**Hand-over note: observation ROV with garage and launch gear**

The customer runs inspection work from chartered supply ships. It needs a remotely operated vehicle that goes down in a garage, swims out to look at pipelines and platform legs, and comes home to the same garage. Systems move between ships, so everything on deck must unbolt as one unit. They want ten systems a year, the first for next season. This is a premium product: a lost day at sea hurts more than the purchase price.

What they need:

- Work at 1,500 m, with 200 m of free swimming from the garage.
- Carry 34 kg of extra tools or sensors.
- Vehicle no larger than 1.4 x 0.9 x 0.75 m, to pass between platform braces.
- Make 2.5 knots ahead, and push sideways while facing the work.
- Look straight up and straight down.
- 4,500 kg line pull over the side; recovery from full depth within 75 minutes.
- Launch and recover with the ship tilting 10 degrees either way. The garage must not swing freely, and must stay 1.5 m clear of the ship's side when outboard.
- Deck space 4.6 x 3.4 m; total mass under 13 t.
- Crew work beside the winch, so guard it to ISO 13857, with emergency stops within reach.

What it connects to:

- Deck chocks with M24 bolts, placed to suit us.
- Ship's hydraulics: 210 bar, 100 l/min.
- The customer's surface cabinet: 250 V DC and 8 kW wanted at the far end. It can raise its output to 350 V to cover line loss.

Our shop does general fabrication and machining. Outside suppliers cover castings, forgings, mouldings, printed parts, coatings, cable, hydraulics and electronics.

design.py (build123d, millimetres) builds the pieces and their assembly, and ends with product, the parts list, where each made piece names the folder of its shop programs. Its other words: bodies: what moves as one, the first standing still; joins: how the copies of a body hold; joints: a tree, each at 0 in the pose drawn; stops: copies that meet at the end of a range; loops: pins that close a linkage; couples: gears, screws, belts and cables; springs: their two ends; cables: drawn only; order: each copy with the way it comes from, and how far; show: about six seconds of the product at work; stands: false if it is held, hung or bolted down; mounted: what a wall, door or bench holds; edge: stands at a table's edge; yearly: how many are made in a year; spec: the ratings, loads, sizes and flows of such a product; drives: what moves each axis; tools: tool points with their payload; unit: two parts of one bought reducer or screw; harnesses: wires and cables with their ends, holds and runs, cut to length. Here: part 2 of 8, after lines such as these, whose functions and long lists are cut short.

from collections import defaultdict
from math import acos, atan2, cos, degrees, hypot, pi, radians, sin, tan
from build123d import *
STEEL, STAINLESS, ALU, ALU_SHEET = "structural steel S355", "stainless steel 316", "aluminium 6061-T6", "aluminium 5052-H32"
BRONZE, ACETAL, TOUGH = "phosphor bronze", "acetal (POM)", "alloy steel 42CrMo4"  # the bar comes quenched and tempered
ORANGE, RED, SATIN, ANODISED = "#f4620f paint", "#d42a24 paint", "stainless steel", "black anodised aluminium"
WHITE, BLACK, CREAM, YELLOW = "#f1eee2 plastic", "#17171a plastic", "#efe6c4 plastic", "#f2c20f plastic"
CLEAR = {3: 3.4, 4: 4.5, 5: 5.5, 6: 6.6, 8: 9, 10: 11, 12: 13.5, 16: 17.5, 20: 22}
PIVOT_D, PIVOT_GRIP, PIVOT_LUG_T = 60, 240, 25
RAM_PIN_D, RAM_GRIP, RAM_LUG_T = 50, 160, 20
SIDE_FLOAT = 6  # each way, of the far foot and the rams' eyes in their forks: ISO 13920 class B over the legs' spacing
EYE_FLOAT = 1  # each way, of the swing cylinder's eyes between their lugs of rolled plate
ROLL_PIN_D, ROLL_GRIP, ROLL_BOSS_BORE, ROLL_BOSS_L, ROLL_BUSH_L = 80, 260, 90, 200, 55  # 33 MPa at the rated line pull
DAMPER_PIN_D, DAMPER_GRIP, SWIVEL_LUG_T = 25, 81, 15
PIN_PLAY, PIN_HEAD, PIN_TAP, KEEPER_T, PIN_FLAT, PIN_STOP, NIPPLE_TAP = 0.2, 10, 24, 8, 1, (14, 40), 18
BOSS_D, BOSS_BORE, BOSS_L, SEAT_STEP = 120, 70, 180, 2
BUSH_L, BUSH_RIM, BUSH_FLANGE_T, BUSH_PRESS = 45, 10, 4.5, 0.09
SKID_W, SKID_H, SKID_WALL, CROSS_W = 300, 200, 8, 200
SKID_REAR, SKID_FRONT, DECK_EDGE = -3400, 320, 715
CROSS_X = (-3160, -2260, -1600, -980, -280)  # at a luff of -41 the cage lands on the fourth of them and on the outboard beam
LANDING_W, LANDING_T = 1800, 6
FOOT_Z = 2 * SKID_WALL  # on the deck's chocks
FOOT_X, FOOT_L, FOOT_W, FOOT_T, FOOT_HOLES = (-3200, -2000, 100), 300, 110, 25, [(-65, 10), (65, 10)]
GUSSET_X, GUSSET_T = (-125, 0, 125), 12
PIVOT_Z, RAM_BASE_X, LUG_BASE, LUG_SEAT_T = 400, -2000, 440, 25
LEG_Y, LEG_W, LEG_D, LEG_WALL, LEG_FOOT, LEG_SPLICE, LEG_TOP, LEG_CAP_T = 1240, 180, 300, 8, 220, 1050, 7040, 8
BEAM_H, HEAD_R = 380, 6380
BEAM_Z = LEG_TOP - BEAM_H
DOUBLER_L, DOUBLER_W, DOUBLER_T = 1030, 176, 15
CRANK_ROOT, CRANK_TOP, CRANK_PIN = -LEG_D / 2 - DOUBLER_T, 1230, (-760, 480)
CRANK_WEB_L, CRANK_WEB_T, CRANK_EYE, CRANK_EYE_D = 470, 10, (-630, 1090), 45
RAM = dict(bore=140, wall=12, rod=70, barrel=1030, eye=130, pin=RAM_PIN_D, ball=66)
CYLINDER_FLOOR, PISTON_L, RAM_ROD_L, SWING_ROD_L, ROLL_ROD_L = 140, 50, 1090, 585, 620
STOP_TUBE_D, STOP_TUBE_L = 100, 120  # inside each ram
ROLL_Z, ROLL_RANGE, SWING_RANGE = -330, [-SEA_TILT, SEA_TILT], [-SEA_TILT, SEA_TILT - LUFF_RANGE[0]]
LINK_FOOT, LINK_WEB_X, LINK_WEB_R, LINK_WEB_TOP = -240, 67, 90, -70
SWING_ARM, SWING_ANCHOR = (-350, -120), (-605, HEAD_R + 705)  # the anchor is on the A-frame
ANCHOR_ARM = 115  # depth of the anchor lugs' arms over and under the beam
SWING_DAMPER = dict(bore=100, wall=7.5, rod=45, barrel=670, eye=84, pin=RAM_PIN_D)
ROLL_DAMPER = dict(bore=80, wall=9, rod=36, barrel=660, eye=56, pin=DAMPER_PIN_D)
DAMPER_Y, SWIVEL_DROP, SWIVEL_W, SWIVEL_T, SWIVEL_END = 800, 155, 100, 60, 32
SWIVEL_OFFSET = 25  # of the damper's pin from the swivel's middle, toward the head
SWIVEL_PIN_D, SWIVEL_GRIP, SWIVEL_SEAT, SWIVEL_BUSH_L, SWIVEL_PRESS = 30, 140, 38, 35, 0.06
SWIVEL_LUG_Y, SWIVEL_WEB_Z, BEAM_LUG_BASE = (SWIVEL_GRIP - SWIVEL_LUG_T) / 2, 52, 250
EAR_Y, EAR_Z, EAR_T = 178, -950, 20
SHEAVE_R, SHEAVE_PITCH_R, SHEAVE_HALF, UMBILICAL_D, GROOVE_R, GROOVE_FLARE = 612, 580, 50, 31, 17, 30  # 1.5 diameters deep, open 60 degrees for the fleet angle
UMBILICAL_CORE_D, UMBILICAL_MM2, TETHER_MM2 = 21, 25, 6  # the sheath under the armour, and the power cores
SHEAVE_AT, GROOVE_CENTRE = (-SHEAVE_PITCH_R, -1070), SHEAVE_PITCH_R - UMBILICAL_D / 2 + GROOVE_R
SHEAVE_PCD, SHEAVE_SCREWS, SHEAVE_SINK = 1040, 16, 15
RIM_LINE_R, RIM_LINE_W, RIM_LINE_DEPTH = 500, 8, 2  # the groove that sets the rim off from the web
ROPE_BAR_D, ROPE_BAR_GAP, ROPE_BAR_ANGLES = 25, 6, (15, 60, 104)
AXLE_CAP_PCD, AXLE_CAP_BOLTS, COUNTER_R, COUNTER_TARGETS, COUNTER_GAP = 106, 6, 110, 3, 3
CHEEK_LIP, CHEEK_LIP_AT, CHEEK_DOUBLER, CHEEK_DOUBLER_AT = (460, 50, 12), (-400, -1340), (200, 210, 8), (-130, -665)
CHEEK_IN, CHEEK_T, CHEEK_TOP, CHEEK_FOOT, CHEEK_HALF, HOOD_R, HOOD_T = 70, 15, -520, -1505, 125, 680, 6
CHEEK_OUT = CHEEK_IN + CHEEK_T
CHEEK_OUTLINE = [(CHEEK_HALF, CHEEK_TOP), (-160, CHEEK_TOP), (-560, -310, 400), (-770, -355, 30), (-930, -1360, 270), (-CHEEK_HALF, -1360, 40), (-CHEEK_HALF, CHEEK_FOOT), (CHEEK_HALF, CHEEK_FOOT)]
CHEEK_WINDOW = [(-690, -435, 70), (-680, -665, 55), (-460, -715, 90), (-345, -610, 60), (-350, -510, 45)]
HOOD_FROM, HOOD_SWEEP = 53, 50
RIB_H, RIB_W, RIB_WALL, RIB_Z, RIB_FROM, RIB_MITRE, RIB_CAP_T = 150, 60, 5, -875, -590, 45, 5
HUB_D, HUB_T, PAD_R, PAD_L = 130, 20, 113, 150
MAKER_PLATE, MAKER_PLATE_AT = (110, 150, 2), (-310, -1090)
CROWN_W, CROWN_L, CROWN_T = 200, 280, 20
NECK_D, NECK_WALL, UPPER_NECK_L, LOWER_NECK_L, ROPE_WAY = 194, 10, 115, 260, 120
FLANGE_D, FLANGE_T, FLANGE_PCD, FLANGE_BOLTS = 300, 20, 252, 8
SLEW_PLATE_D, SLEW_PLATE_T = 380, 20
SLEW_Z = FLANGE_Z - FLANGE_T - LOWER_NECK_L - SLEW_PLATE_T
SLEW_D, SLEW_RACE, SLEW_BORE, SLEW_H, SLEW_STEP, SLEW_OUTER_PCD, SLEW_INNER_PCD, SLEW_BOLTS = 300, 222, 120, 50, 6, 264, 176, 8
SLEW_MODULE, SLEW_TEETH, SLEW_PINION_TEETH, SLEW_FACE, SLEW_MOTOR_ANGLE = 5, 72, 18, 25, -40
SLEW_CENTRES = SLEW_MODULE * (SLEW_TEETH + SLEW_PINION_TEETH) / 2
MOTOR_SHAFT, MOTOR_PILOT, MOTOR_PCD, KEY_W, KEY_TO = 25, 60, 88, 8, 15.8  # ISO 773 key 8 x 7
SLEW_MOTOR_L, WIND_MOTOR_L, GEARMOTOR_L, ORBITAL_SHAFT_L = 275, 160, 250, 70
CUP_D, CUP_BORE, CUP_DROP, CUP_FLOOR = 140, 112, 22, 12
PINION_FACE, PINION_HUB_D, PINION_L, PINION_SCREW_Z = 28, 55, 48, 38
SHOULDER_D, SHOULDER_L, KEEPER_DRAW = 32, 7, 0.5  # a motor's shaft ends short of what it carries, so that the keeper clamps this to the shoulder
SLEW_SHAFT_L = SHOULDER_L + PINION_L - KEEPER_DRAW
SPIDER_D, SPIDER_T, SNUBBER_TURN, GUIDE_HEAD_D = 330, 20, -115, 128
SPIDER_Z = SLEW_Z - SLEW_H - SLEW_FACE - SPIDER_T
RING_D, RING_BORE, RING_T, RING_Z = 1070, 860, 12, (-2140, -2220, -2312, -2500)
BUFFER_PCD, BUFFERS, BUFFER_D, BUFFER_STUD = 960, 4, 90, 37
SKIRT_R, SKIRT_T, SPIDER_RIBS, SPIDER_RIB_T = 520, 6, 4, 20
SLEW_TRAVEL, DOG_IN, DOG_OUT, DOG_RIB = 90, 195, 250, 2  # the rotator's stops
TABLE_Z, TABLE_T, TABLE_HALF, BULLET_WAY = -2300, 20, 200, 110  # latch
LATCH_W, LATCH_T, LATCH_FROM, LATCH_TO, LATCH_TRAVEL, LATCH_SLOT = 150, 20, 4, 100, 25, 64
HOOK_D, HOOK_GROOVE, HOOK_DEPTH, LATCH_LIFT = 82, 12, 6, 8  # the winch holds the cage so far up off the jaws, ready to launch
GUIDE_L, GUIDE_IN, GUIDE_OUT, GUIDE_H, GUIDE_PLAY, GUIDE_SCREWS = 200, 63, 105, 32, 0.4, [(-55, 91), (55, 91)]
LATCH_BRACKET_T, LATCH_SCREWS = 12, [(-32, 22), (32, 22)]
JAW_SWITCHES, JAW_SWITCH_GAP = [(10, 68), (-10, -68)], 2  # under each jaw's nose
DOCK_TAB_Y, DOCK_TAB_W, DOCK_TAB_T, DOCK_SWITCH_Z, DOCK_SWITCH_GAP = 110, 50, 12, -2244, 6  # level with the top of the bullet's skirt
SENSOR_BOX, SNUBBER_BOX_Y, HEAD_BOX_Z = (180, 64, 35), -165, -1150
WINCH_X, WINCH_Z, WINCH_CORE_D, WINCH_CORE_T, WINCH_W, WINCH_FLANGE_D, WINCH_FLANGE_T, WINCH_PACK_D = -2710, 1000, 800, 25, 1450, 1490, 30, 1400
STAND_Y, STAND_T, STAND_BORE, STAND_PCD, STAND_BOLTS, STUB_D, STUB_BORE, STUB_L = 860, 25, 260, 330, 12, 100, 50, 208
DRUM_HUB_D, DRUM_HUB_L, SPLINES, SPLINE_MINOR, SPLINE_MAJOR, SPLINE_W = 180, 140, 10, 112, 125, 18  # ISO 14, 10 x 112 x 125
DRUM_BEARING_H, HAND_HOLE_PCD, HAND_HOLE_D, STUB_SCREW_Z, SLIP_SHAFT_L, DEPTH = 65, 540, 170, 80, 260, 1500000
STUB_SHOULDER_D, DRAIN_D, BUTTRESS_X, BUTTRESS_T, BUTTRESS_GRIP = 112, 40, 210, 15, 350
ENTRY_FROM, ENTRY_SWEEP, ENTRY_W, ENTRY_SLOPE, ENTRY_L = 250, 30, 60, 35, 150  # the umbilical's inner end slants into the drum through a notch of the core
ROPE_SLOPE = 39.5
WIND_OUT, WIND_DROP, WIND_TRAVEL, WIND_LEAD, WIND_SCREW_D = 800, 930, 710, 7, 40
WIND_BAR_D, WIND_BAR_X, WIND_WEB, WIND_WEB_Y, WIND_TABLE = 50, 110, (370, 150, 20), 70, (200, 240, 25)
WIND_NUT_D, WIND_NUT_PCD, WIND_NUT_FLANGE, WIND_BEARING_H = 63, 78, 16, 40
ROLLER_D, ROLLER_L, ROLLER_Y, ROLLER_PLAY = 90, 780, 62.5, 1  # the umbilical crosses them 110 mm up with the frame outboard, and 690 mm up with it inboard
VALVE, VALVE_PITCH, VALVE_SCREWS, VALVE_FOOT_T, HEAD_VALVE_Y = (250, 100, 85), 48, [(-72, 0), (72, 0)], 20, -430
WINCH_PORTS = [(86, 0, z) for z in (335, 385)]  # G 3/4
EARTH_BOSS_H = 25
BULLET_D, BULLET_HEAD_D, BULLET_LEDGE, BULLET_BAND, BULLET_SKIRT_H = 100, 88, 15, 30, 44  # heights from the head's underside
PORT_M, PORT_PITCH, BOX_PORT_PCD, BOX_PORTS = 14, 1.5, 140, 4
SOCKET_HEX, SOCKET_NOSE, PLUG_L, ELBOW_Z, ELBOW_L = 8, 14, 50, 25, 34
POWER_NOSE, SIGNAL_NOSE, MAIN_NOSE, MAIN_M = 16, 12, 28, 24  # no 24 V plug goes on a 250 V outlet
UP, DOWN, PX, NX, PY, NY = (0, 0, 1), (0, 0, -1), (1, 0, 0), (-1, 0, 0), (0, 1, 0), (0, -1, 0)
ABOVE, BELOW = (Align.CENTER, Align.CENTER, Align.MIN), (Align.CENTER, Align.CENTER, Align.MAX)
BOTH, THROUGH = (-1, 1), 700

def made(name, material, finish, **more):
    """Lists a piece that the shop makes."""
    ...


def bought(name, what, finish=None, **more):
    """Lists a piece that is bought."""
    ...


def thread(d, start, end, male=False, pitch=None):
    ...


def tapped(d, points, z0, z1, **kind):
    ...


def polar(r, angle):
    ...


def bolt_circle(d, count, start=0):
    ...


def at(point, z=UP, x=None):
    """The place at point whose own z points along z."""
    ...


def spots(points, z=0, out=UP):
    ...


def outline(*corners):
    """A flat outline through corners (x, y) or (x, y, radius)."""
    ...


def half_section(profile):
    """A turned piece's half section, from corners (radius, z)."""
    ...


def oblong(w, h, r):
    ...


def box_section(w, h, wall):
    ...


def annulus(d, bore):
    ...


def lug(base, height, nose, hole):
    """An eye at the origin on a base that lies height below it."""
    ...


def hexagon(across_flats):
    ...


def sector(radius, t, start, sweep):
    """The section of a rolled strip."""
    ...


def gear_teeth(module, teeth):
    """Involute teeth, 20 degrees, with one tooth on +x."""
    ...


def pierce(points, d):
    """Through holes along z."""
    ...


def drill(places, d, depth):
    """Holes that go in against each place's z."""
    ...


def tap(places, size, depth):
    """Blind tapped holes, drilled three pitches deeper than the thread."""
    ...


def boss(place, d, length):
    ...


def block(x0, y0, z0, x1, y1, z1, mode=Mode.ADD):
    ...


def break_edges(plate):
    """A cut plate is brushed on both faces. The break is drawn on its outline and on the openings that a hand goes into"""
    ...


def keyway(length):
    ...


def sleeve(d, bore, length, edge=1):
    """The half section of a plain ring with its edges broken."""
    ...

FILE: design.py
def flanged_bush(bore, seat=BOSS_BORE, length=BUSH_L, press=BUSH_PRESS):
    r, b, f = (seat + press) / 2, bore / 2, seat / 2 + BUSH_RIM
    with BuildPart() as bush:
        revolve(half_section([(b, 1 - length), (b + 1, -length), (r - 0.5, -length), (r, 2 - length), (r, 0), (f, 0), (f, BUSH_FLANGE_T), (b + 1, BUSH_FLANGE_T), (b, BUSH_FLANGE_T - 1)]))
    return bush.part


@made("Roll bush", BRONZE, "bronze")
def make_roll_bush():
    return flanged_bush(ROLL_PIN_D, ROLL_BOSS_BORE, ROLL_BUSH_L)


@made("Pivot bush", BRONZE, "bronze")
def make_pivot_bush():
    return flanged_bush(PIVOT_D)


@made("Swivel bush", BRONZE, "bronze")
def make_swivel_bush():
    return flanged_bush(SWIVEL_PIN_D, SWIVEL_SEAT, SWIVEL_BUSH_L, SWIVEL_PRESS)


@made("Sheave bush", BRONZE, "bronze")
def make_sheave_bush():
    """It is knurled, to stay fast in wet nylon."""
    return flanged_bush(PIVOT_D)


@made("Carriage bush", BRONZE, "bronze")
def make_carriage_bush():
    return flanged_bush(WIND_BAR_D + 0.4)


# ---- Skid

@made("Skid beam", STEEL, ORANGE)
def make_skid_beam():
    with BuildPart() as beam:
        extrude(box_section(SKID_W, SKID_H, SKID_WALL), SKID_FRONT - SKID_REAR)
    return beam.part


@made("Skid end", STEEL, ORANGE)
def make_skid_end():
    with BuildPart() as beam:
        extrude(box_section(CROSS_W, SKID_H, SKID_WALL), 2 * LEG_Y + SKID_W)
    return beam.part


@made("Skid cap", STEEL, ORANGE)
def make_skid_cap():
    with BuildPart() as cap:
        extrude(oblong(CROSS_W - SKID_WALL, SKID_H - SKID_WALL, 12), LEG_CAP_T)
        pierce([(0, -80)], 10)  # vent and drain
    return cap.part


@made("Skid cross", STEEL, ORANGE)
def make_skid_cross():
    with BuildPart() as beam:
        extrude(box_section(CROSS_W, SKID_H, SKID_WALL), 2 * LEG_Y - SKID_W)
    return beam.part


@made("Deck foot", STEEL, ORANGE)
def make_deck_foot():
    with BuildPart() as foot:
        extrude(oblong(FOOT_L, FOOT_W, 10), FOOT_T)
        pierce(FOOT_HOLES, 26)  # ISO 273 clearance for the deck's M24 bolts
    return foot.part


@made("Foot gusset", STEEL, ORANGE)
def make_foot_gusset():
    """It leads a foot's moment into the top and bottom of the beam."""
    reach, height = FOOT_W - 10, SKID_H - 2 * SKID_WALL - FOOT_Z - FOOT_T
    with BuildPart() as gusset:
        extrude(outline((12, 0), (reach, 0), (reach, 20), (20, height), (0, height), (0, 12)), GUSSET_T)
    return gusset.part


@made("Landing plate", STEEL, ORANGE)
def make_landing_plate():
    """Two of them floor the place where the cage is set down; its lashings hook into their holes."""
    length = CROSS_X[4] - CROSS_X[3] - CROSS_W
    with BuildPart() as plate:
        extrude(oblong(length, LANDING_W, 5), LANDING_T)
        pierce([(0, LANDING_W * k / 5) for k in range(-2, 3)], 50)
    return plate.part


@bought("Earth boss", "weld-on earthing boss 30 x 25, M10", SATIN, material=STAINLESS, grams=125, threads=[thread(10, (0, 0, EARTH_BOSS_H), (0, 0, 5))])
def make_earth_boss():
    with BuildPart() as part:
        Cylinder(15, EARTH_BOSS_H, align=ABOVE)
        drill([at((0, 0, EARTH_BOSS_H))], 10, 20)
    return part.part


@made("Lug seat", STEEL, ORANGE)
def make_lug_seat():
    """It leads the load of a pair of lugs into the beam's webs."""
    with BuildPart() as seat:
        extrude(oblong(LUG_BASE + 80, SKID_W - 10, 15), LUG_SEAT_T)
    return seat.part


@made("Pivot lug", STEEL, ORANGE)
def make_pivot_lug():
    with BuildPart() as part:
        extrude(lug(LUG_BASE, PIVOT_Z - SKID_H - LUG_SEAT_T, 90, PIVOT_D), PIVOT_LUG_T)
    return part.part


@made("Ram lug", STEEL, ORANGE)
def make_ram_lug():
    with BuildPart() as part:
        extrude(lug(LUG_BASE, PIVOT_Z - SKID_H - LUG_SEAT_T, 75, RAM_PIN_D), RAM_LUG_T)
    return part.part


# ---- A-frame

@made("Leg", STEEL, ORANGE)
def make_leg():
    with BuildPart() as leg:
        extrude(box_section(LEG_D, LEG_W, LEG_WALL), LEG_TOP - LEG_SPLICE)
    return leg.part


@made("Leg root", STEEL, ORANGE)
def make_leg_root():
    """The saw takes 6 m, so the leg is butt-welded under its doubler"""
    with BuildPart() as leg:
        extrude(box_section(LEG_D, LEG_W, LEG_WALL), LEG_SPLICE - LEG_FOOT)
    return leg.part


@made("Leg cap", STEEL, ORANGE)
def make_leg_cap():
    with BuildPart() as cap:
        extrude(oblong(LEG_D - LEG_WALL, LEG_W - LEG_WALL, 12), LEG_CAP_T)
        Hole(5)  # vent for welding
    return cap.part


@made("Top beam", STEEL, ORANGE)
def make_top_beam():
    with BuildPart() as beam:
        extrude(box_section(LEG_D, BEAM_H, LEG_WALL), 2 * LEG_Y - LEG_W)
    return beam.part


@made("Leg doubler", STEEL, ORANGE)
def make_leg_doubler():
    with BuildPart() as plate:
        extrude(oblong(DOUBLER_W, DOUBLER_L, 8), DOUBLER_T)
        break_edges(plate)
    return plate.part


@made("Crank plate", STEEL, ORANGE)
def make_crank_plate():
    seat = LEG_FOOT - LEG_CAP_T
    with BuildPart() as plate:
        extrude(outline((CRANK_ROOT, CRANK_TOP), (-755, CRANK_TOP + 15, 120), (-755, 640, 120), (-905, 450, 90), (-40, -135, 120), (140, -50, 100), (140, seat), (CRANK_ROOT, seat)), RAM_LUG_T)
        Hole((BOSS_D + 0.3) / 2)
        pierce([CRANK_PIN], RAM_PIN_D)
        pierce([CRANK_EYE], CRANK_EYE_D)
        break_edges(plate)
    return plate.part


@made("Crank web", STEEL, ORANGE)
def make_crank_web():
    with BuildPart() as web:
        extrude(oblong(CRANK_WEB_L, RAM_GRIP - 2 * RAM_LUG_T, 3), CRANK_WEB_T)
    return web.part


@made("Head lug", STEEL, ORANGE)
def make_head_lug():
    with BuildPart() as part:
        extrude(lug(BEAM_LUG_BASE, BEAM_Z - HEAD_R, 85, PIVOT_D), PIVOT_LUG_T)
    return part.part


@made("Swivel lug", STEEL, ORANGE)
def make_swivel_lug():
    with BuildPart() as part:
        extrude(lug(BEAM_LUG_BASE, BEAM_Z - HEAD_R, 45, SWIVEL_PIN_D), SWIVEL_LUG_T)
    return part.part


@made("Swivel web", STEEL, ORANGE)
def make_swivel_web():
    """It ties a swivel's two lugs together against the damper's side force"""
    with BuildPart() as web:
        extrude(oblong(SWIVEL_GRIP - 2 * SWIVEL_LUG_T, BEAM_Z - HEAD_R - SWIVEL_WEB_Z, 3), SWIVEL_LUG_T)
    return web.part


@made("Anchor lug", STEEL, ORANGE)
def make_anchor_lug():
    """It clasps the beam: its arms lead the cylinder's moment into the top and bottom walls, and keep the section square."""
    face, foot, top = -LEG_D / 2 - SWING_ANCHOR[0], BEAM_Z - SWING_ANCHOR[1] - 0.5, LEG_TOP - SWING_ANCHOR[1] + 0.5
    tip, corner = face + LEG_D - 2 * LEG_WALL, 2 * LEG_WALL - 1
    with BuildPart() as part:
        extrude(outline((face, top, corner), (tip, top), (tip, top + 25), (face, top + ANCHOR_ARM, 300), (-70, 80, 65), (-70, -50, 65),
                        (face - ANCHOR_ARM, foot - ANCHOR_ARM - 35, 110), (tip, foot - 25), (tip, foot), (face, foot, corner)), RAM_LUG_T)
        Hole(RAM_PIN_D / 2)
    return part.part


# ---- Hydraulic cylinders: each part has its pin at the origin, along y, and points to the other along z

def cylinder_eye(size, fork):
    width = DAMPER_GRIP if fork else RAM_GRIP - 2 * RAM_LUG_T - 1
    if "ball" in size:  # the inner ring of its spherical bearing stands out of the eye
        width -= 2 * SIDE_FLOAT
        boss(at((0, -size["rod"] / 2 - 10, 0), PY), size["eye"], size["rod"] + 20)
    elif not fork:
        width -= 2 * EYE_FLOAT
    boss(at((0, -width / 2, 0), PY), size.get("ball", size["eye"]), width)
    if fork:
        block(-size["eye"] / 2, -width / 2, 0, size["eye"] / 2, width / 2, 80)
        block(-size["eye"], -fork / 2, -size["eye"], size["eye"], fork / 2, 60, Mode.SUBTRACT)
    drill([at((0, width / 2, 0), PY)], size["pin"], width)


def cylinder_ports(size):
    """Where the two G 3/8 ports open, in the barrel's coordinates."""
    return [(size["bore"] / 2 + size["wall"] + 16, 0, z) for z in (CYLINDER_FLOOR + 20, size["barrel"] - 60)]


def barrel(size, fork=0):
    r, b, g, length = size["bore"] / 2 + size["wall"], size["bore"] / 2, size["rod"] / 2 + 0.1, size["barrel"]
    neck = 70 if fork else 20
    with BuildPart() as part:
        revolve(half_section([(0, neck), (0.4 * size["eye"], neck), (0.4 * size["eye"], 80), (r, CYLINDER_FLOOR - 20), (r, length - 6), (r - 6, length), (g, length), (g, length - 40), (b, length - 40), (b, CYLINDER_FLOOR), (0, CYLINDER_FLOOR)]))
        cylinder_eye(size, fork)
        for port in cylinder_ports(size):
            boss(at(port, NX), 28, 20)
    return part.part


def rod(size, length, fork=0):
    r, piston = size["rod"] / 2, size["bore"] / 2 - 0.1
    with BuildPart() as part:
        revolve(half_section([(0, 70 if fork else 20), (r, 70 if fork else 20), (r, length - PISTON_L), (piston, length - PISTON_L), (piston, length), (0, length)]))
        cylinder_eye(size, fork)
    return part.part


RAM_NAME = "hydraulic cylinder 140/70 x 680, 210 bar, with stop tube, maintenance-free spherical eyes and counterbalance valve"
SWING_NAME = "hydraulic cylinder 100/45 x 440, 210 bar, with damping valve"
ROLL_NAME = "hydraulic cylinder 80/36 x 430, with damping valve and relief at 40 bar"


@bought("Ram barrel", RAM_NAME, ORANGE, grams=67000)
def make_ram_barrel():
    return barrel(RAM)


@bought("Ram rod", RAM_NAME, "chrome", grams=45000)
def make_ram_rod():
    """The ends of its stroke are the luff's end stops: the piston inboard, the stop tube outboard."""
    with BuildPart() as part:
        add(rod(RAM, RAM_ROD_L))
        boss(at((0, 0, RAM_ROD_L - PISTON_L), DOWN), STOP_TUBE_D, STOP_TUBE_L)
    return part.part


@bought("Swing barrel", SWING_NAME, ORANGE, grams=23000)
def make_swing_barrel():
    return barrel(SWING_DAMPER)


@bought("Swing rod", SWING_NAME, "chrome", grams=11500)
def make_swing_rod():
    return rod(SWING_DAMPER, SWING_ROD_L)


@bought("Roll barrel", ROLL_NAME, ORANGE, grams=15000)
def make_roll_barrel():
    return barrel(ROLL_DAMPER, SWIVEL_T + 1)


@bought("Roll rod", ROLL_NAME, "chrome", grams=9000)
def make_roll_rod():
    return rod(ROLL_DAMPER, ROLL_ROD_L, EAR_T + 1)


# ---- Cross link and sheave head

@made("Link plate", STEEL, ORANGE)
def make_link_plate():
    with BuildPart() as plate:
        extrude(outline((95, 100, 80), (-110, 100, 160), (-425, -85, 55), (-405, -185, 55), (-95, LINK_FOOT, 40), (95, LINK_FOOT, 10)), RAM_LUG_T)
        Hole((BOSS_D + 0.3) / 2)
        pierce([SWING_ARM], RAM_PIN_D)
    return plate.part


@made("Link web", STEEL, ORANGE)
def make_link_web():
    """Two of them stand between the link plates, and the roll boss goes through both."""
    with BuildPart() as web:
        with BuildSketch() as shape:
            Circle(LINK_WEB_R)
            Rectangle(RAM_GRIP - 2 * RAM_LUG_T, LINK_WEB_TOP - ROLL_Z, align=(Align.CENTER, Align.MIN))
            fillet([v for v in shape.vertices() if 1 < v.Y < LINK_WEB_R], 30)
        extrude(amount=PIVOT_LUG_T)
        Hole((BOSS_D + 0.3) / 2)
    return web.part


@made("Swivel", STEEL, ORANGE)
def make_swivel():
    """It swings with the head on two greased bushes, and carries a roll damper below them."""
    with BuildPart() as bar:
        block(-SWIVEL_T / 2, -SWIVEL_W / 2, -SWIVEL_DROP - SWIVEL_END, SWIVEL_T / 2, SWIVEL_W / 2, SWIVEL_END)
        drill([at((0, SWIVEL_W / 2, 0), PY)], SWIVEL_SEAT, SWIVEL_W)
        drill([at((SWIVEL_T / 2, SWIVEL_OFFSET, -SWIVEL_DROP), PX)], DAMPER_PIN_D, SWIVEL_T)
    return bar.part


@made("Roll lug", STEEL, ORANGE)
def make_roll_lug():
    with BuildPart() as part:
        extrude(lug(CROWN_W - 20, ROLL_Z - CHEEK_TOP - CROWN_T, 82, ROLL_PIN_D), PIVOT_LUG_T)
    return part.part


@made("Crown plate", STEEL, ORANGE)
def make_crown_plate():
    with BuildPart() as plate:
        extrude(oblong(CROWN_L, CROWN_W, 15), CROWN_T)
        Hole(ROPE_WAY / 2)
    return plate.part


@made("Cheek", STEEL, ORANGE)
def make_cheek():
    with BuildPart() as cheek:
        extrude(outline(*CHEEK_OUTLINE), CHEEK_T)
        extrude(outline(*CHEEK_WINDOW), CHEEK_T, mode=Mode.SUBTRACT)
        pierce([SHEAVE_AT], PIVOT_D + 2)
        pierce([(SHEAVE_AT[0] + COUNTER_R, SHEAVE_AT[1])], PORT_M + 4)
        break_edges(cheek)
    return cheek.part


@made("Cheek pad", STEEL, ORANGE)
def make_cheek_pad():
    with BuildPart() as pad:
        with BuildSketch():
            SlotCenterToCenter(PAD_L, 2 * PAD_R)
        extrude(amount=CHEEK_T)
        Hole(PIVOT_D / 2 + 1)
        pierce([(COUNTER_R, 0)], PORT_M)
    return pad.part


AXLE_CAP_HOLES, COUNTER_HOLES = bolt_circle(AXLE_CAP_PCD, AXLE_CAP_BOLTS, 30), bolt_circle(2 * COUNTER_R, COUNTER_TARGETS, 97)
COUNTER_REACH, COUNTER_LEAD = CHEEK_OUT + CHEEK_T - SHEAVE_HALF - 8 - COUNTER_GAP, (30, 0, 26)


@made("Axle hub", STEEL, ORANGE)
def make_axle_hub():
    with BuildPart() as hub:
        extrude(annulus(HUB_D, PIVOT_D), HUB_T)
        pierce(AXLE_CAP_HOLES, 8)
    return hub.part


@made("Axle cap", STAINLESS, SATIN)
def make_axle_cap():
    with BuildPart() as cap:
        extrude(annulus(HUB_D, CLEAR[12]), KEEPER_T)
        pierce(AXLE_CAP_HOLES, CLEAR[8])
    return cap.part


@bought("Sheave counter", "inductive turn and direction counter M14 x 1.5, 24 V, CAN bus, IP67, with moulded lead", SATIN, grams=160, threads=[thread(PORT_M, (0, 0, 0), (0, 0, -COUNTER_REACH), True)])
def make_sheave_counter():
    """It counts three screw heads on the sheave, and so the umbilical that is paid out."""
    with BuildPart() as counter:
        Cylinder(PORT_M / 2, COUNTER_REACH, align=BELOW)
        extrude(hexagon(27), 12)
        Cylinder(13, 38, align=ABOVE)
        boss(at(COUNTER_LEAD, NX), 14, COUNTER_LEAD[0])
    return counter.part


@made("Rope bar", STEEL, ORANGE)
def make_rope_bar():
    """Three of them stand close over the sheave's rim, and keep a slack umbilical in the groove."""
    with BuildPart() as bar:
        Cylinder(ROPE_BAR_D / 2, 2 * CHEEK_IN, align=ABOVE)
    return bar.part


@made("Cheek lip", STEEL, ORANGE)
def make_cheek_lip():
    half, height, t = CHEEK_LIP[0] / 2, *CHEEK_LIP[1:]
    with BuildPart() as lip:
        extrude(outline((-half, 0), (half, 0), (half, 12), (half - 60, height, 30), (60 - half, height, 30), (-half, 12)), t)
    return lip.part


@made("Cheek doubler", STEEL, ORANGE)
def make_cheek_doubler():
    with BuildPart() as plate:
        extrude(oblong(*CHEEK_DOUBLER[:2], 10), CHEEK_DOUBLER[2])
    return plate.part


@made("Thrust ring", STEEL, ORANGE)
def make_thrust_ring():
    with BuildPart() as ring:
        extrude(annulus(HUB_D, PIVOT_D + 2), CHEEK_T)
    return ring.part


@made("Head spine", STEEL, ORANGE)
def make_head_spine():
    with BuildPart() as spine:
        extrude(oblong(2 * CHEEK_IN, CHEEK_TOP - CHEEK_FOOT, 3), CHEEK_T)
    return spine.part


@made("Sheave hood", STEEL, ORANGE)
def make_sheave_hood():
    with BuildPart() as hood:
        extrude(sector(HOOD_R, HOOD_T, 0, HOOD_SWEEP), 2 * CHEEK_IN)
    return hood.part


@made("Cheek rib", STEEL, ORANGE)
def make_cheek_rib():
    length = -RIB_FROM - EAR_T / 2
    with BuildPart() as rib:
        extrude(box_section(RIB_W, RIB_H, RIB_WALL), length + RIB_W)
        split(bisect_by=Plane(origin=(0, 0, length), z_dir=(tan(radians(RIB_MITRE)), 0, 1)), keep=Keep.BOTTOM)
    return rib.part


@made("Rib cap", STEEL, ORANGE)
def make_rib_cap():
    with BuildPart() as cap:
        extrude(oblong(78, RIB_H - RIB_WALL, 8), RIB_CAP_T)
        Hole(3)  # vent for welding
    return cap.part


@made("Damper ear", STEEL, ORANGE)
def make_damper_ear():
    foot = CHEEK_OUT - EAR_Y
    with BuildPart() as ear:
        extrude(outline((foot, -380), (foot + 25, -380), (foot + 25, -110, 40), (42, -35, 38), (42, 40, 38), (foot + 25, 45, 10), (foot + 25, 400), (foot, 400)), EAR_T)
        Hole(DAMPER_PIN_D / 2)
    return ear.part


@made("Maker plate", STAINLESS, SATIN)
def make_maker_plate():
    with BuildPart() as plate:
        extrude(oblong(*MAKER_PLATE[:2], 5), MAKER_PLATE[2])
    return plate.part


def sheave_half():
    """Half the sheave, from the middle of its groove outward; two halves, as the groove is routed"""
    Cylinder(SHEAVE_R, SHEAVE_HALF, align=ABOVE)
    apex, rim = GROOVE_CENTRE - GROOVE_R / sin(radians(GROOVE_FLARE)), SHEAVE_R + 1
    mouth = (rim - apex) * tan(radians(GROOVE_FLARE))
    revolve(half_section([(apex, 0, GROOVE_R), (rim, -mouth), (rim, mouth)]), mode=Mode.SUBTRACT)
    extrude(Plane.XY.offset(SHEAVE_HALF) * annulus(2 * RIM_LINE_R + RIM_LINE_W, 2 * RIM_LINE_R - RIM_LINE_W), -RIM_LINE_DEPTH, mode=Mode.SUBTRACT)
    Hole(BOSS_BORE / 2)


@made("Sheave front", "PA6", "#221b26 plastic")
def make_sheave_front():
    with BuildPart() as half:
        sheave_half()
        tap(spots(bolt_circle(SHEAVE_PCD, SHEAVE_SCREWS), 0, DOWN), 12, 30)
        tap(spots(COUNTER_HOLES, SHEAVE_HALF), 8, 28)
    return half.part


@made("Sheave back", "PA6", "#221b26 plastic")
def make_sheave_back():
    with BuildPart() as half:
        sheave_half()
        pierce(bolt_circle(SHEAVE_PCD, SHEAVE_SCREWS), CLEAR[12])
        drill(spots(bolt_circle(SHEAVE_PCD, SHEAVE_SCREWS), SHEAVE_HALF), 20, SHEAVE_SINK)
    return half.part


# ---- Rotator, snubber ring and latch

@made("Upper neck", STEEL, ORANGE)
def make_upper_neck():
    with BuildPart() as neck:
        extrude(annulus(NECK_D, NECK_D - 2 * NECK_WALL), UPPER_NECK_L)
    return neck.part


@made("Lower neck", STEEL, ORANGE)
def make_lower_neck():
    with BuildPart() as neck:
        extrude(annulus(NECK_D, NECK_D - 2 * NECK_WALL), LOWER_NECK_L)
    return neck.part


@made("Neck flange", STEEL, ORANGE)
def make_neck_flange():
    with BuildPart() as flange:
        extrude(annulus(FLANGE_D, ROPE_WAY), FLANGE_T)
        pierce(bolt_circle(FLANGE_PCD, FLANGE_BOLTS), CLEAR[16])
    return flange.part


MOTOR_HOLES = bolt_circle(MOTOR_PCD, 4, 45)
SLEW_OUTER_HOLES, SLEW_INNER_HOLES = (bolt_circle(d, SLEW_BOLTS, 180 / SLEW_BOLTS) for d in (SLEW_OUTER_PCD, SLEW_INNER_PCD))
GREASE_HOLES = [polar(SLEW_OUTER_PCD / 2, -45), polar(175, 30)]  # over the slewing ring's grease way, and over the gear's teeth


@made("Slew plate", STEEL, ORANGE)
def make_slew_plate():
    with BuildPart() as plate:
        with BuildSketch() as shape:
            Circle(SLEW_PLATE_D / 2)
            with Locations((SLEW_CENTRES, 0)):
                Circle(75)
            fillet([v for v in shape.vertices() if abs(v.Y) > 1], 30)
        extrude(amount=SLEW_PLATE_T)
        Hole(ROPE_WAY / 2)
        pierce(SLEW_OUTER_HOLES, CLEAR[16])
        pierce([(SLEW_CENTRES, 0)], CUP_BORE)
        pierce(GREASE_HOLES, 10)
    return plate.part


@bought("Lubricator", "automatic grease cup 120 ml, gas-driven, on an M10 standpipe", YELLOW, grams=260, threads=[thread(10, (0, 0, 0), (0, 0, -10), True)])
def make_lubricator():
    with BuildPart() as cup:
        revolve(half_section([(0, -10), (5, -10), (5, 0), (7, 0), (7, 65), (22, 85), (22, 165), (24, 165), (24, 180, 3), (8, 180), (8, 188), (0, 188)]))
        extrude(hexagon(17), 8)
    return cup.part


@bought("Grease brush", "round greasing brush 20 mm, M10", SATIN, grams=30, threads=[thread(10, (0, 0, 0), (0, 0, -9), True)])
def make_grease_brush():
    """It spreads one lubricator's grease on the slew gear's teeth"""
    with BuildPart() as brush:
        revolve(half_section([(0, -9), (5, -9), (5, 0), (8, 0), (8, 20), (10, SLEW_H - 2), (0, SLEW_H - 2)]))
        extrude(hexagon(17), 8)
    return brush.part


@made("Motor cup", STEEL, ORANGE)
def make_motor_cup():
    """It brings the motor's bearing down to the pinion"""
    b, r, top = (MOTOR_PILOT + 0.3) / 2, CUP_D / 2, CUP_FLOOR + CUP_DROP
    with BuildPart() as cup:
        revolve(half_section([(b, 0), (r, 0), (r, top), (CUP_BORE / 2, top), (CUP_BORE / 2, CUP_FLOOR), (b, CUP_FLOOR)]))
        pierce(MOTOR_HOLES, CLEAR[8])
    return cup.part


SLEW_NAME = "four-point ball slewing bearing 120 x 300 x 50, sealed"


@bought("Slewing outer", SLEW_NAME, ORANGE, grams=10000, threads=tapped(16, SLEW_OUTER_HOLES, 0, -30))
def make_slewing_outer():
    race = SLEW_RACE / 2 + 0.05
    with BuildPart() as ring:
        revolve(half_section([(race, 0), (SLEW_D / 2, 0), (SLEW_D / 2, SLEW_STEP - SLEW_H), (race, SLEW_STEP - SLEW_H), (race, -33), (race + 8, -25), (race, -17)]))
        drill(spots(SLEW_OUTER_HOLES), 16, 30)
    return ring.part


@bought("Slewing inner", SLEW_NAME, "steel", grams=8000, threads=tapped(16, SLEW_INNER_HOLES, -SLEW_H, 30 - SLEW_H))
def make_slewing_inner():
    race = SLEW_RACE / 2
    with BuildPart() as ring:
        revolve(half_section([(SLEW_BORE / 2, -SLEW_STEP), (race, -SLEW_STEP), (race, -17), (race + 8, -25), (race, -33), (race, -SLEW_H), (SLEW_BORE / 2, -SLEW_H)]))
        drill(spots(SLEW_INNER_HOLES, -SLEW_H, DOWN), 16, 30)
    return ring.part


@made("Slew gear", TOUGH, "zinc steel")
def make_slew_gear():
    """Its teeth and the pinion's are induction-hardened, for 1020 MPa on the flank at a stall, and run greased."""
    with BuildPart() as gear:
        extrude(gear_teeth(SLEW_MODULE, SLEW_TEETH), SLEW_FACE)
        Hole(GUIDE_HEAD_D / 2 + 0.5)
        pierce(SLEW_INNER_HOLES, CLEAR[16])
    return gear.part


def pinion(module, teeth):
    with BuildPart() as part:
        extrude(gear_teeth(module, teeth), PINION_FACE)
        Cylinder(PINION_HUB_D / 2, PINION_L, align=ABOVE)
        Hole(MOTOR_SHAFT / 2)
        keyway(PINION_L)
    return part.part


@made("Slew pinion", TOUGH, "zinc steel")
def make_slew_pinion():
    return pinion(SLEW_MODULE, SLEW_PINION_TEETH)


def motor_case(d, length):
    """A flange motor with its face on z = 0 and its body above."""
    revolve(half_section([(0, 30), (20.05, 30), (20.05, 20), (SHOULDER_D / 2 + 0.05, 20), (SHOULDER_D / 2 + 0.05, -4), (MOTOR_PILOT / 2, -4), (MOTOR_PILOT / 2, 0), (55, 0), (55, 0.4 * length), (d / 2, 0.4 * length + 6), (d / 2, length - 6), (d / 2 - 6, length), (0, length)]))
    drill(spots(MOTOR_HOLES, 0, DOWN), 8, 18)


def motor_shaft(length, tapped_end=True):
    with BuildPart() as shaft:
        boss(at((0, 0, -length)), MOTOR_SHAFT - 0.02, length + 30)
        boss(at((0, 0, -SHOULDER_L)), SHOULDER_D, SHOULDER_L + 20)
        boss(at((0, 0, 20)), 40, 10)
        block(0, 0.02 - KEY_W / 2, 2 - length, KEY_TO - 0.3, KEY_W / 2 - 0.02, 42 - length)
        if tapped_end:
            drill([at((0, 0, -length), DOWN)], 12, PIN_TAP)
    return shaft.part


SLEW_MOTOR_NAME = "hydraulic orbital motor 200 cm3, 375 N m, with holding valve"
SLEW_PORTS = [(20, y, SLEW_MOTOR_L + 15) for y in (-20, 20)]


@bought("Slew motor", SLEW_MOTOR_NAME, ORANGE, grams=8000, threads=tapped(8, MOTOR_HOLES, 0, 18))
def make_slew_motor():
    with BuildPart() as motor:
        motor_case(98, SLEW_MOTOR_L)
        for port in SLEW_PORTS:
            boss(at(port, DOWN), 24, 16)
    return motor.part


@bought("Slew motor shaft", SLEW_MOTOR_NAME, "steel", grams=500, threads=tapped(12, [(0, 0)], -SLEW_SHAFT_L, PIN_TAP - SLEW_SHAFT_L))
def make_slew_motor_shaft():
    return motor_shaft(SLEW_SHAFT_L)


@made("Rope guide", "HDPE", BLACK)
def make_rope_guide():
    """It centres the umbilical over the latch; its head is shut in under the slewing ring"""
    r, b, top = BULLET_WAY / 2 - 0.3, UMBILICAL_D / 2 + 2.5, SPIDER_T + SLEW_FACE
    with BuildPart() as guide:
        revolve(half_section([(b, -SPIDER_T, 14), (r - 1, -SPIDER_T), (r, 1 - SPIDER_T), (r, SPIDER_T), (GUIDE_HEAD_D / 2, SPIDER_T), (GUIDE_HEAD_D / 2, top), (b, top, 14)]))
    return guide.part


@made("Spider plate", STEEL, ORANGE)
def make_spider_plate():
    with BuildPart() as plate:
        extrude(annulus(SPIDER_D, BULLET_WAY), SPIDER_T)
        pierce(SLEW_INNER_HOLES, CLEAR[16])
    return plate.part


@made("Spider rib", STEEL, ORANGE)
def make_spider_rib():
    rim, over, under = RING_BORE / 2 - 2, RING_Z[0], RING_Z[1] + RING_T
    with BuildPart() as rib:
        extrude(outline((112, SPIDER_Z), (SPIDER_D / 2, SPIDER_Z), (rim, over + RING_T), (rim, over), (SKIRT_R, over), (SKIRT_R, under), (rim, under), (250, TABLE_Z), (165, TABLE_Z), (165, TABLE_Z + 70, 30), (112, TABLE_Z + 140, 30)), SPIDER_RIB_T)
    return rib.part

@made("Slew dog", STEEL, ORANGE)
def make_slew_dog():
    """It stands on the sloping edge of one rib, and meets a stop at each end of the rotator's turn."""
    slope = (RING_Z[0] + RING_T - SPIDER_Z) / (RING_BORE / 2 - 2 - SPIDER_D / 2)
    on_rib = lambda r: (r, SPIDER_Z + slope * (r - SPIDER_D / 2))
    with BuildPart() as dog:
        extrude(outline(on_rib(DOG_IN), on_rib(DOG_OUT + 50), (DOG_OUT, SLEW_Z - 20, 10), (DOG_IN, SLEW_Z - 20)), SPIDER_RIB_T)
    return dog.part


@made("Slew stop", STEEL, ORANGE)
def make_slew_stop():
    seat, heel, foot = SLEW_Z + SLEW_PLATE_T, SLEW_D / 2 + 5, SLEW_Z - SLEW_H + 5
    with BuildPart() as stop:
        extrude(outline((heel, seat), (SLEW_PLATE_D / 2, seat), (SLEW_PLATE_D / 2, foot), (DOG_OUT, foot, 10), (DOG_OUT, seat + 35, 30), (heel, seat + 35, 10)), SPIDER_RIB_T)
    return stop.part


@made("Docking ring", STEEL, ORANGE)
def make_docking_ring():
    with BuildPart() as ring:
        extrude(annulus(RING_D, RING_BORE), RING_T)
        pierce(bolt_circle(BUFFER_PCD, BUFFERS), CLEAR[16])
        break_edges(ring)
    return ring.part


@made("Ring skirt", STEEL, ORANGE)
def make_ring_skirt():
    with BuildPart() as half:
        extrude(sector(SKIRT_R, SKIRT_T, 0, 180), RING_Z[2] - RING_Z[3] - RING_T)
    return half.part


BUFFER_H = RING_Z[1] - RING_Z[2] - RING_T


@bought("Buffer", "bobbin mount 90 x 100, 250 N/mm, with two M16 studs", "#77777a plastic", grams=900, threads=[thread(16, (0, 0, 0), (0, 0, -BUFFER_STUD), True), thread(16, (0, 0, BUFFER_H), (0, 0, BUFFER_H + BUFFER_STUD), True)])
def make_buffer():
    """As the winch squeezes it, by 20 mm. With the cage on the jaws it is 12 mm: the ring then presses on the roof beams with 12 kN, and turns the cage by friction."""
    with BuildPart() as buffer:
        revolve(half_section([(0, 0), (BUFFER_D / 2, 0), (BUFFER_D / 2, 6), (BUFFER_D / 2 - 8, BUFFER_H / 2, 60), (BUFFER_D / 2, BUFFER_H - 6), (BUFFER_D / 2, BUFFER_H), (0, BUFFER_H)]))
        boss(at((0, 0, -BUFFER_STUD)), 16, BUFFER_H + 2 * BUFFER_STUD)
    return buffer.part


@made("Latch table", STEEL, ORANGE)
def make_latch_table():
    with BuildPart() as table:
        extrude(oblong(2 * TABLE_HALF, 2 * TABLE_HALF, 40), TABLE_T)
        Hole(BULLET_WAY / 2)
        pierce([(x, side * y) for x, y in GUIDE_SCREWS for side in BOTH] + [(x, SNUBBER_BOX_Y) for x, _ in VALVE_SCREWS], 10)
        pierce(JAW_SWITCHES, PORT_M)
    return table.part


@made("Dock tab", STEEL, ORANGE)
def make_dock_tab():
    """It hangs under the spider plate and carries the dock switch"""
    half, top = DOCK_TAB_W / 2, SPIDER_Z - DOCK_SWITCH_Z
    with BuildPart() as tab:
        extrude(outline((-half, -18, 10), (half, -18, 10), (half, top), (-half, top)), DOCK_TAB_T)
        Hole(PORT_M / 2)
    return tab.part


SWITCH_NAME, SWITCH_LEAD = "inductive proximity switch M14 x 1.5, 24 V, IP68, with angled moulded lead", (24, 0, 24)
DOCK_REACH, JAW_REACH = DOCK_TAB_Y + DOCK_TAB_T - BULLET_D / 2 - DOCK_SWITCH_GAP, TABLE_T - JAW_SWITCH_GAP


def proximity_switch(reach):
    with BuildPart() as switch:
        Cylinder(PORT_M / 2, reach, align=BELOW)
        extrude(hexagon(19), 8)
        Cylinder(9, 34, align=ABOVE)
        boss(at(SWITCH_LEAD, NX), 12, SWITCH_LEAD[0])
    return switch.part


@bought("Dock switch", f"{SWITCH_NAME}, long barrel, range 10 mm", SATIN, grams=120, threads=[thread(PORT_M, (0, 0, 0), (0, 0, -DOCK_REACH), True)])
def make_dock_switch():
    """It sees the bullet's skirt once that is clear above the jaws, and stops the winch."""
    return proximity_switch(DOCK_REACH)


@bought("Jaw switch", f"{SWITCH_NAME}, flush, range 4 mm", SATIN, grams=80, threads=[thread(PORT_M, (0, 0, 0), (0, 0, -JAW_REACH), True)])
def make_jaw_switch():
    """A jaw covers it only when it is shut."""
    return proximity_switch(JAW_REACH)


SENSOR_SOCKETS = [(x, -SENSOR_BOX[1] / 2 - 14, SENSOR_BOX[2] / 2) for x in (-45, -15, 15, 45)]  # M12


@bought("Sensor box", "CAN bus distributor and input module 24 V, IP67, four M12 sockets", "#8d8f92 paint", grams=450)
def make_sensor_box():
    with BuildPart() as unit:
        extrude(oblong(*SENSOR_BOX[:2], 8), SENSOR_BOX[2])
        for mouth in SENSOR_SOCKETS:
            boss(at(mouth, PY), 12, 15)
        pierce(VALVE_SCREWS, CLEAR[10])
    return unit.part


@made("Latch bracket", STEEL, ORANGE)
def make_latch_bracket():
    with BuildPart() as bracket:
        extrude(Pos(0, 8) * oblong(100, 70, 6), LATCH_BRACKET_T)
        Hole(12)
        pierce(LATCH_SCREWS, CLEAR[10])
    return bracket.part


@made("Latch plate", STAINLESS, SATIN)
def make_latch_plate():
    """One of two jaws. Its notch is wider than the bullet's head, whose cone pushes it back against its spring on the way up.
    When the cage hangs on it, the bullet's skirt stands in its groove, and it can't be drawn until the winch has lifted the cage."""
    with BuildPart() as plate:
        with BuildSketch():
            with Locations(((LATCH_FROM + LATCH_TO) / 2, 0)):
                RectangleRounded(LATCH_TO - LATCH_FROM, LATCH_W, 8)
            with Locations(((LATCH_SLOT - BULLET_WAY) / 2, 0)):
                Circle(BULLET_WAY / 2, mode=Mode.SUBTRACT)
        extrude(amount=LATCH_T)
        extrude(Plane.XY.offset(LATCH_T) * annulus(HOOK_D + 2 * HOOK_GROOVE, HOOK_D), -HOOK_DEPTH - 1, mode=Mode.SUBTRACT)
        tap([at((LATCH_TO, 0, LATCH_T / 2), PX)], 10, 20)
    return plate.part


@made("Latch guide", BRONZE, "bronze")
def make_latch_guide():
    with BuildPart() as guide:
        block(-GUIDE_L / 2, GUIDE_IN, 0, GUIDE_L / 2, GUIDE_OUT, GUIDE_H)
        block(-GUIDE_L / 2, GUIDE_IN, 0, GUIDE_L / 2, LATCH_W / 2 + GUIDE_PLAY, LATCH_T + GUIDE_PLAY, Mode.SUBTRACT)
        pierce(GUIDE_SCREWS, CLEAR[10])
    return guide.part


LATCH_NAME = "hydraulic cylinder 32/18 x 25 with two ports, extended by its 600 N spring, retracted by 210 bar"
LATCH_ROD_L = TABLE_HALF + LATCH_BRACKET_T - LATCH_TO
LATCH_PORT, LATCH_LINK = (0, 42, 45), (0, -42, 45)  # both open into the one chamber; a port that takes no hose stays plugged


@bought("Latch barrel", LATCH_NAME, "#e9e4d4 paint", grams=1900, threads=tapped(10, LATCH_SCREWS, 0, 20))
def make_latch_barrel():
    with BuildPart() as part:
        extrude(Pos(0, 6) * oblong(90, 64, 8), 20)
        Cylinder(27, LATCH_TRAVEL + 65, align=ABOVE)
        boss(at(LATCH_PORT, NY), 22, 20)
        boss(at(LATCH_LINK, PY), 22, 20)
        drill(spots(LATCH_SCREWS, 0, DOWN), 10, 20)
        drill([at((0, 0, 0), DOWN)], 18.1, 20)
        drill([at((0, 0, 20), DOWN)], 32, LATCH_TRAVEL + 20)
    return part.part


@bought("Latch rod", LATCH_NAME, "chrome", grams=500, threads=[thread(10, (0, 0, -LATCH_ROD_L), (0, 0, -LATCH_ROD_L - 16), True)])
def make_latch_rod():
    with BuildPart() as part:
        revolve(half_section([(0, -LATCH_ROD_L - 16), (5, -LATCH_ROD_L - 16), (5, -LATCH_ROD_L), (9, -LATCH_ROD_L), (9, 20), (15.95, 20), (15.95, 40), (0, 40)]))
    return part.part


# ---- Winch

STAND_HOLES = bolt_circle(STAND_PCD, STAND_BOLTS)
WINCH_GAP = STAND_Y + STAND_T / 2 - WINCH_W / 2 - WINCH_FLANGE_T  # from a stand's outer face to the drum


@made("Winch stand", STEEL, ORANGE)
def make_winch_stand():
    with BuildPart() as stand:
        extrude(lug(1060, WINCH_Z - SKID_H, 230, STAND_BORE), STAND_T)
        extrude(outline((-330, -680, 50), (330, -680, 50), (170, -310, 50), (-170, -310, 50)), STAND_T, mode=Mode.SUBTRACT)
        pierce(STAND_HOLES, 20)
    return stand.part


@made("Stand buttress", STEEL, ORANGE)
def make_stand_buttress():
    """Two of them lead a stand's load along the drum's axis, as the ship rolls, down to the skid's beam."""
    top, middle = WINCH_Z - SKID_H - LUG_SEAT_T, LEG_Y - STAND_Y - STAND_T / 2
    near, far = (middle + s * (SKID_W / 2 - 25) for s in BOTH)
    with BuildPart() as buttress:
        extrude(outline((near, 0), (far, 0), (far, 25), (40, top), (0, top), (0, top - BUTTRESS_GRIP), (25, top - BUTTRESS_GRIP, 15), (near, 25, 15)), BUTTRESS_T)
    return buttress.part


DRAIN_HOLES = bolt_circle(WINCH_CORE_D - 2 * WINCH_CORE_T - DRAIN_D + 4, 8, 22.5)  # flush with the core's bore


@made("Winch core", STEEL, ORANGE)
def make_winch_core():
    with BuildPart() as core:
        extrude(annulus(WINCH_CORE_D, WINCH_CORE_D - 2 * WINCH_CORE_T), WINCH_W)
        notch = half_section([(WINCH_CORE_D / 4, 0), (WINCH_CORE_D, 0), (WINCH_CORE_D, ENTRY_W), (WINCH_CORE_D / 4, ENTRY_W)])
        revolve(Rot(0, 0, ENTRY_FROM) * notch, revolution_arc=ENTRY_SWEEP, mode=Mode.SUBTRACT)
    return core.part


@made("Winch flange", STEEL, ORANGE)
def make_winch_flange():
    with BuildPart() as flange:
        extrude(annulus(WINCH_FLANGE_D, STUB_SHOULDER_D + 0.3), WINCH_FLANGE_T)
        pierce(bolt_circle(HAND_HOLE_PCD, 4), HAND_HOLE_D)
        pierce(DRAIN_HOLES, DRAIN_D)
        break_edges(flange)
    return flange.part


@made("Drive flange", STEEL, ORANGE)
def make_drive_flange():
    with BuildPart() as flange:
        extrude(annulus(WINCH_FLANGE_D, DRUM_HUB_D + 0.3), WINCH_FLANGE_T)
        pierce(bolt_circle(HAND_HOLE_PCD, 4), HAND_HOLE_D)
        pierce(DRAIN_HOLES, DRAIN_D)
        break_edges(flange)
    return flange.part


def spline_corners(play=0):
    """Corners of the straight-sided splines; between them the outline lies inside the minor diameter."""
    half, foot, tip = (SPLINE_W - play) / 2, SPLINE_MINOR / 2 - 2, SPLINE_MAJOR / 2 - 5 * play
    return [tuple(Vector(corner).rotate(Axis.Z, 360 * k / SPLINES))[:2] for k in range(SPLINES) for corner in ((foot, -half), (tip, -half), (tip, half), (foot, half))]


@made("Drum hub", STEEL, ORANGE)
def make_drum_hub():
    """The gearbox's shaft centres the drum in it and drives it, with 110 MPa on the flanks at peak torque."""
    with BuildPart() as hub:
        revolve(half_section(sleeve(DRUM_HUB_D, SPLINE_MINOR, DRUM_HUB_L)))
        extrude(outline(*spline_corners()), DRUM_HUB_L, mode=Mode.SUBTRACT)
    return hub.part


@made("Winch stub", STEEL, ORANGE)
def make_winch_stub():
    """Its shoulder and that of the gearbox's shaft hold the drum between the stands."""
    b, seat, r, shoulder = (STUB_BORE + 0.3) / 2, (STUB_D + 0.06) / 2, STUB_SHOULDER_D / 2, WINCH_FLANGE_T + WINCH_GAP - 20  # tight in the bearing
    with BuildPart() as stub:
        revolve(half_section([(b + 1, 0), (r - 1, 0), (r, 1), (r, shoulder), (seat, shoulder), (seat, STUB_L - 1), (seat - 1, STUB_L), (b + 1, STUB_L), (b, STUB_L - 1), (b, 1)]))
        drill([at((0, r + 1, STUB_SCREW_Z), PY)], 10, r)
    return stub.part


def wound(core, outer, width, cable):
    """A full drum of cable: its outer layer shows as turns."""
    turns = int(width // cable)
    step, r = width / turns, outer / 2
    crests = [(r - drop * cable, (k + along) * step) for k in range(turns) for drop, along in ((0.3, 0), (0, 0.3), (0, 0.7))]
    with BuildPart() as pack:
        revolve(half_section([(core / 2, 0), *crests, (r - 0.3 * cable, width), (core / 2, width)]))
    return pack.part


UMBILICAL_ROOT = Rot(0, 0, ENTRY_FROM + 3) * at(((WINCH_CORE_D + UMBILICAL_D) / 2, 0, UMBILICAL_D / 2 + 2), (*polar(1, 90 + ENTRY_SLOPE), 0))


@bought("Umbilical store", f"steel-armoured umbilical cable 31 mm x 1550 m, 2 x {UMBILICAL_MM2} mm2 with earth, screened pair and fibre, as wound", "#cfc6ae paint", grams=3660000)
def make_umbilical_store():
    with BuildPart() as store:
        add(wound(WINCH_CORE_D, WINCH_PACK_D, WINCH_W, UMBILICAL_D))
        boss(UMBILICAL_ROOT, UMBILICAL_D, ENTRY_L)
    return store.part


WINCH_NAME = "hydraulic winch drive: motor, spring brake and planetary gearbox with splined shaft, 32 kN m"


@bought("Winch drive", WINCH_NAME, "#3b3d40 paint", grams=140000)
def make_winch_drive():
    with BuildPart() as drive:
        revolve(half_section([(0, 60), (110.1, 60), (110.1, -20), (STAND_BORE / 2 - 0.3, -20), (STAND_BORE / 2 - 0.3, 0), (190, 0), (190, 35), (145, 35), (145, 230), (100, 250), (100, 310), (70, 310), (70, 420, 15), (0, 420)]))
        for port in WINCH_PORTS:
            extrude(at(port, NX) * hexagon(32), 20)
        pierce(STAND_HOLES, CLEAR[20])
    return drive.part


@bought("Winch drive hub", WINCH_NAME, "steel", grams=56000)
def make_winch_drive_hub():
    tip = Plane.XY.offset(-WINCH_GAP - DRUM_HUB_L)
    with BuildPart() as hub:
        boss(at((0, 0, -WINCH_GAP)), 220, WINCH_GAP + 60)
        boss(tip.location, SPLINE_MINOR - 0.05, DRUM_HUB_L)
        extrude(tip.offset(5) * outline(*spline_corners(0.1)), DRUM_HUB_L - 5)
    return hub.part


DRUM_BEARING_NAME = "flanged roller bearing unit, bore 100, sealed"
SLIP_HOLES = bolt_circle(190, 2)


@bought("Drum bearing", DRUM_BEARING_NAME, "#3b3d40 paint", grams=28000, threads=tapped(10, SLIP_HOLES, DRUM_BEARING_H, DRUM_BEARING_H - 22))
def make_drum_bearing():
    with BuildPart() as unit:
        revolve(half_section([(65.05, -20), (STAND_BORE / 2 - 0.3, -20), (STAND_BORE / 2 - 0.3, 0), (190, 0), (190, 35), (125, 35), (115, DRUM_BEARING_H), (65.05, DRUM_BEARING_H), (65.05, 40), (75.05, 30), (75.05, 10), (65.05, 0)]))
        pierce(STAND_HOLES[::2], CLEAR[20])
        drill(spots(SLIP_HOLES, DRUM_BEARING_H), 10, 22)
    return unit.part


@bought("Drum bearing ring", DRUM_BEARING_NAME, "steel", grams=4000)
def make_drum_bearing_ring():
    with BuildPart() as ring:
        revolve(half_section([(STUB_D / 2, -20), (65, -20), (65, 0), (75, 10), (75, 30), (65, 40), (65, 55), (STUB_D / 2, 55)]))
    return ring.part


SLIP_NAME = "slip ring, 6 ways 1000 V 35 A with fibre rotary joint and multiturn encoder, IP66, its rotor potted to a sealed hybrid socket"
DRUM_ENCODER = (89, 0, 100)  # M12 socket


@bought("Slip ring", SLIP_NAME, SATIN, grams=9000)
def make_slip_ring():
    with BuildPart() as case:
        revolve(half_section([(STUB_BORE / 2 + 0.05, 0), (110, 0), (110, 12), (75, 12), (75, 240, 10), (0, 240), (0, 60), (STUB_BORE / 2 + 0.05, 60)]))
        pierce(SLIP_HOLES, CLEAR[10])
        boss(at((0, -70, 190), NY), 44, 40)  # socket of the deck cable
        boss(at(DRUM_ENCODER, NX), 12, 20)
    return case.part


@bought("Slip ring rotor", SLIP_NAME, SATIN, grams=1250, threads=[thread(MAIN_NOSE, (0, 0, -SLIP_SHAFT_L), (0, 0, -SLIP_SHAFT_L - SOCKET_NOSE), True, 1)])
def make_slip_ring_rotor():
    """It reaches through the stub, and takes the umbilical's moulded subsea plug inside the drum."""
    with BuildPart() as rotor:
        boss(at((0, 0, -SLIP_SHAFT_L)), STUB_BORE, SLIP_SHAFT_L + 60)
        boss(at((0, 0, -SLIP_SHAFT_L), DOWN), MAIN_NOSE, SOCKET_NOSE)
    return rotor.part


# ---- Level wind: the deck controller reads the encoders of drum and screw, holds the carriage to one cable's width a turn, and reverses it at each flange

WIND = Pos(WINCH_X, 0, WINCH_Z) * Rot(0, -ROPE_SLOPE, 0) * Pos(WIND_OUT, 0, -WIND_DROP)
WIND_BAR_HOLES, WIND_NUT_HOLES = bolt_circle(2 * WIND_BAR_X, 2, ROPE_SLOPE), bolt_circle(WIND_NUT_PCD, 6, 30)
ROLLER_SPOTS = [(0, side * ROLLER_Y) for side in BOTH]
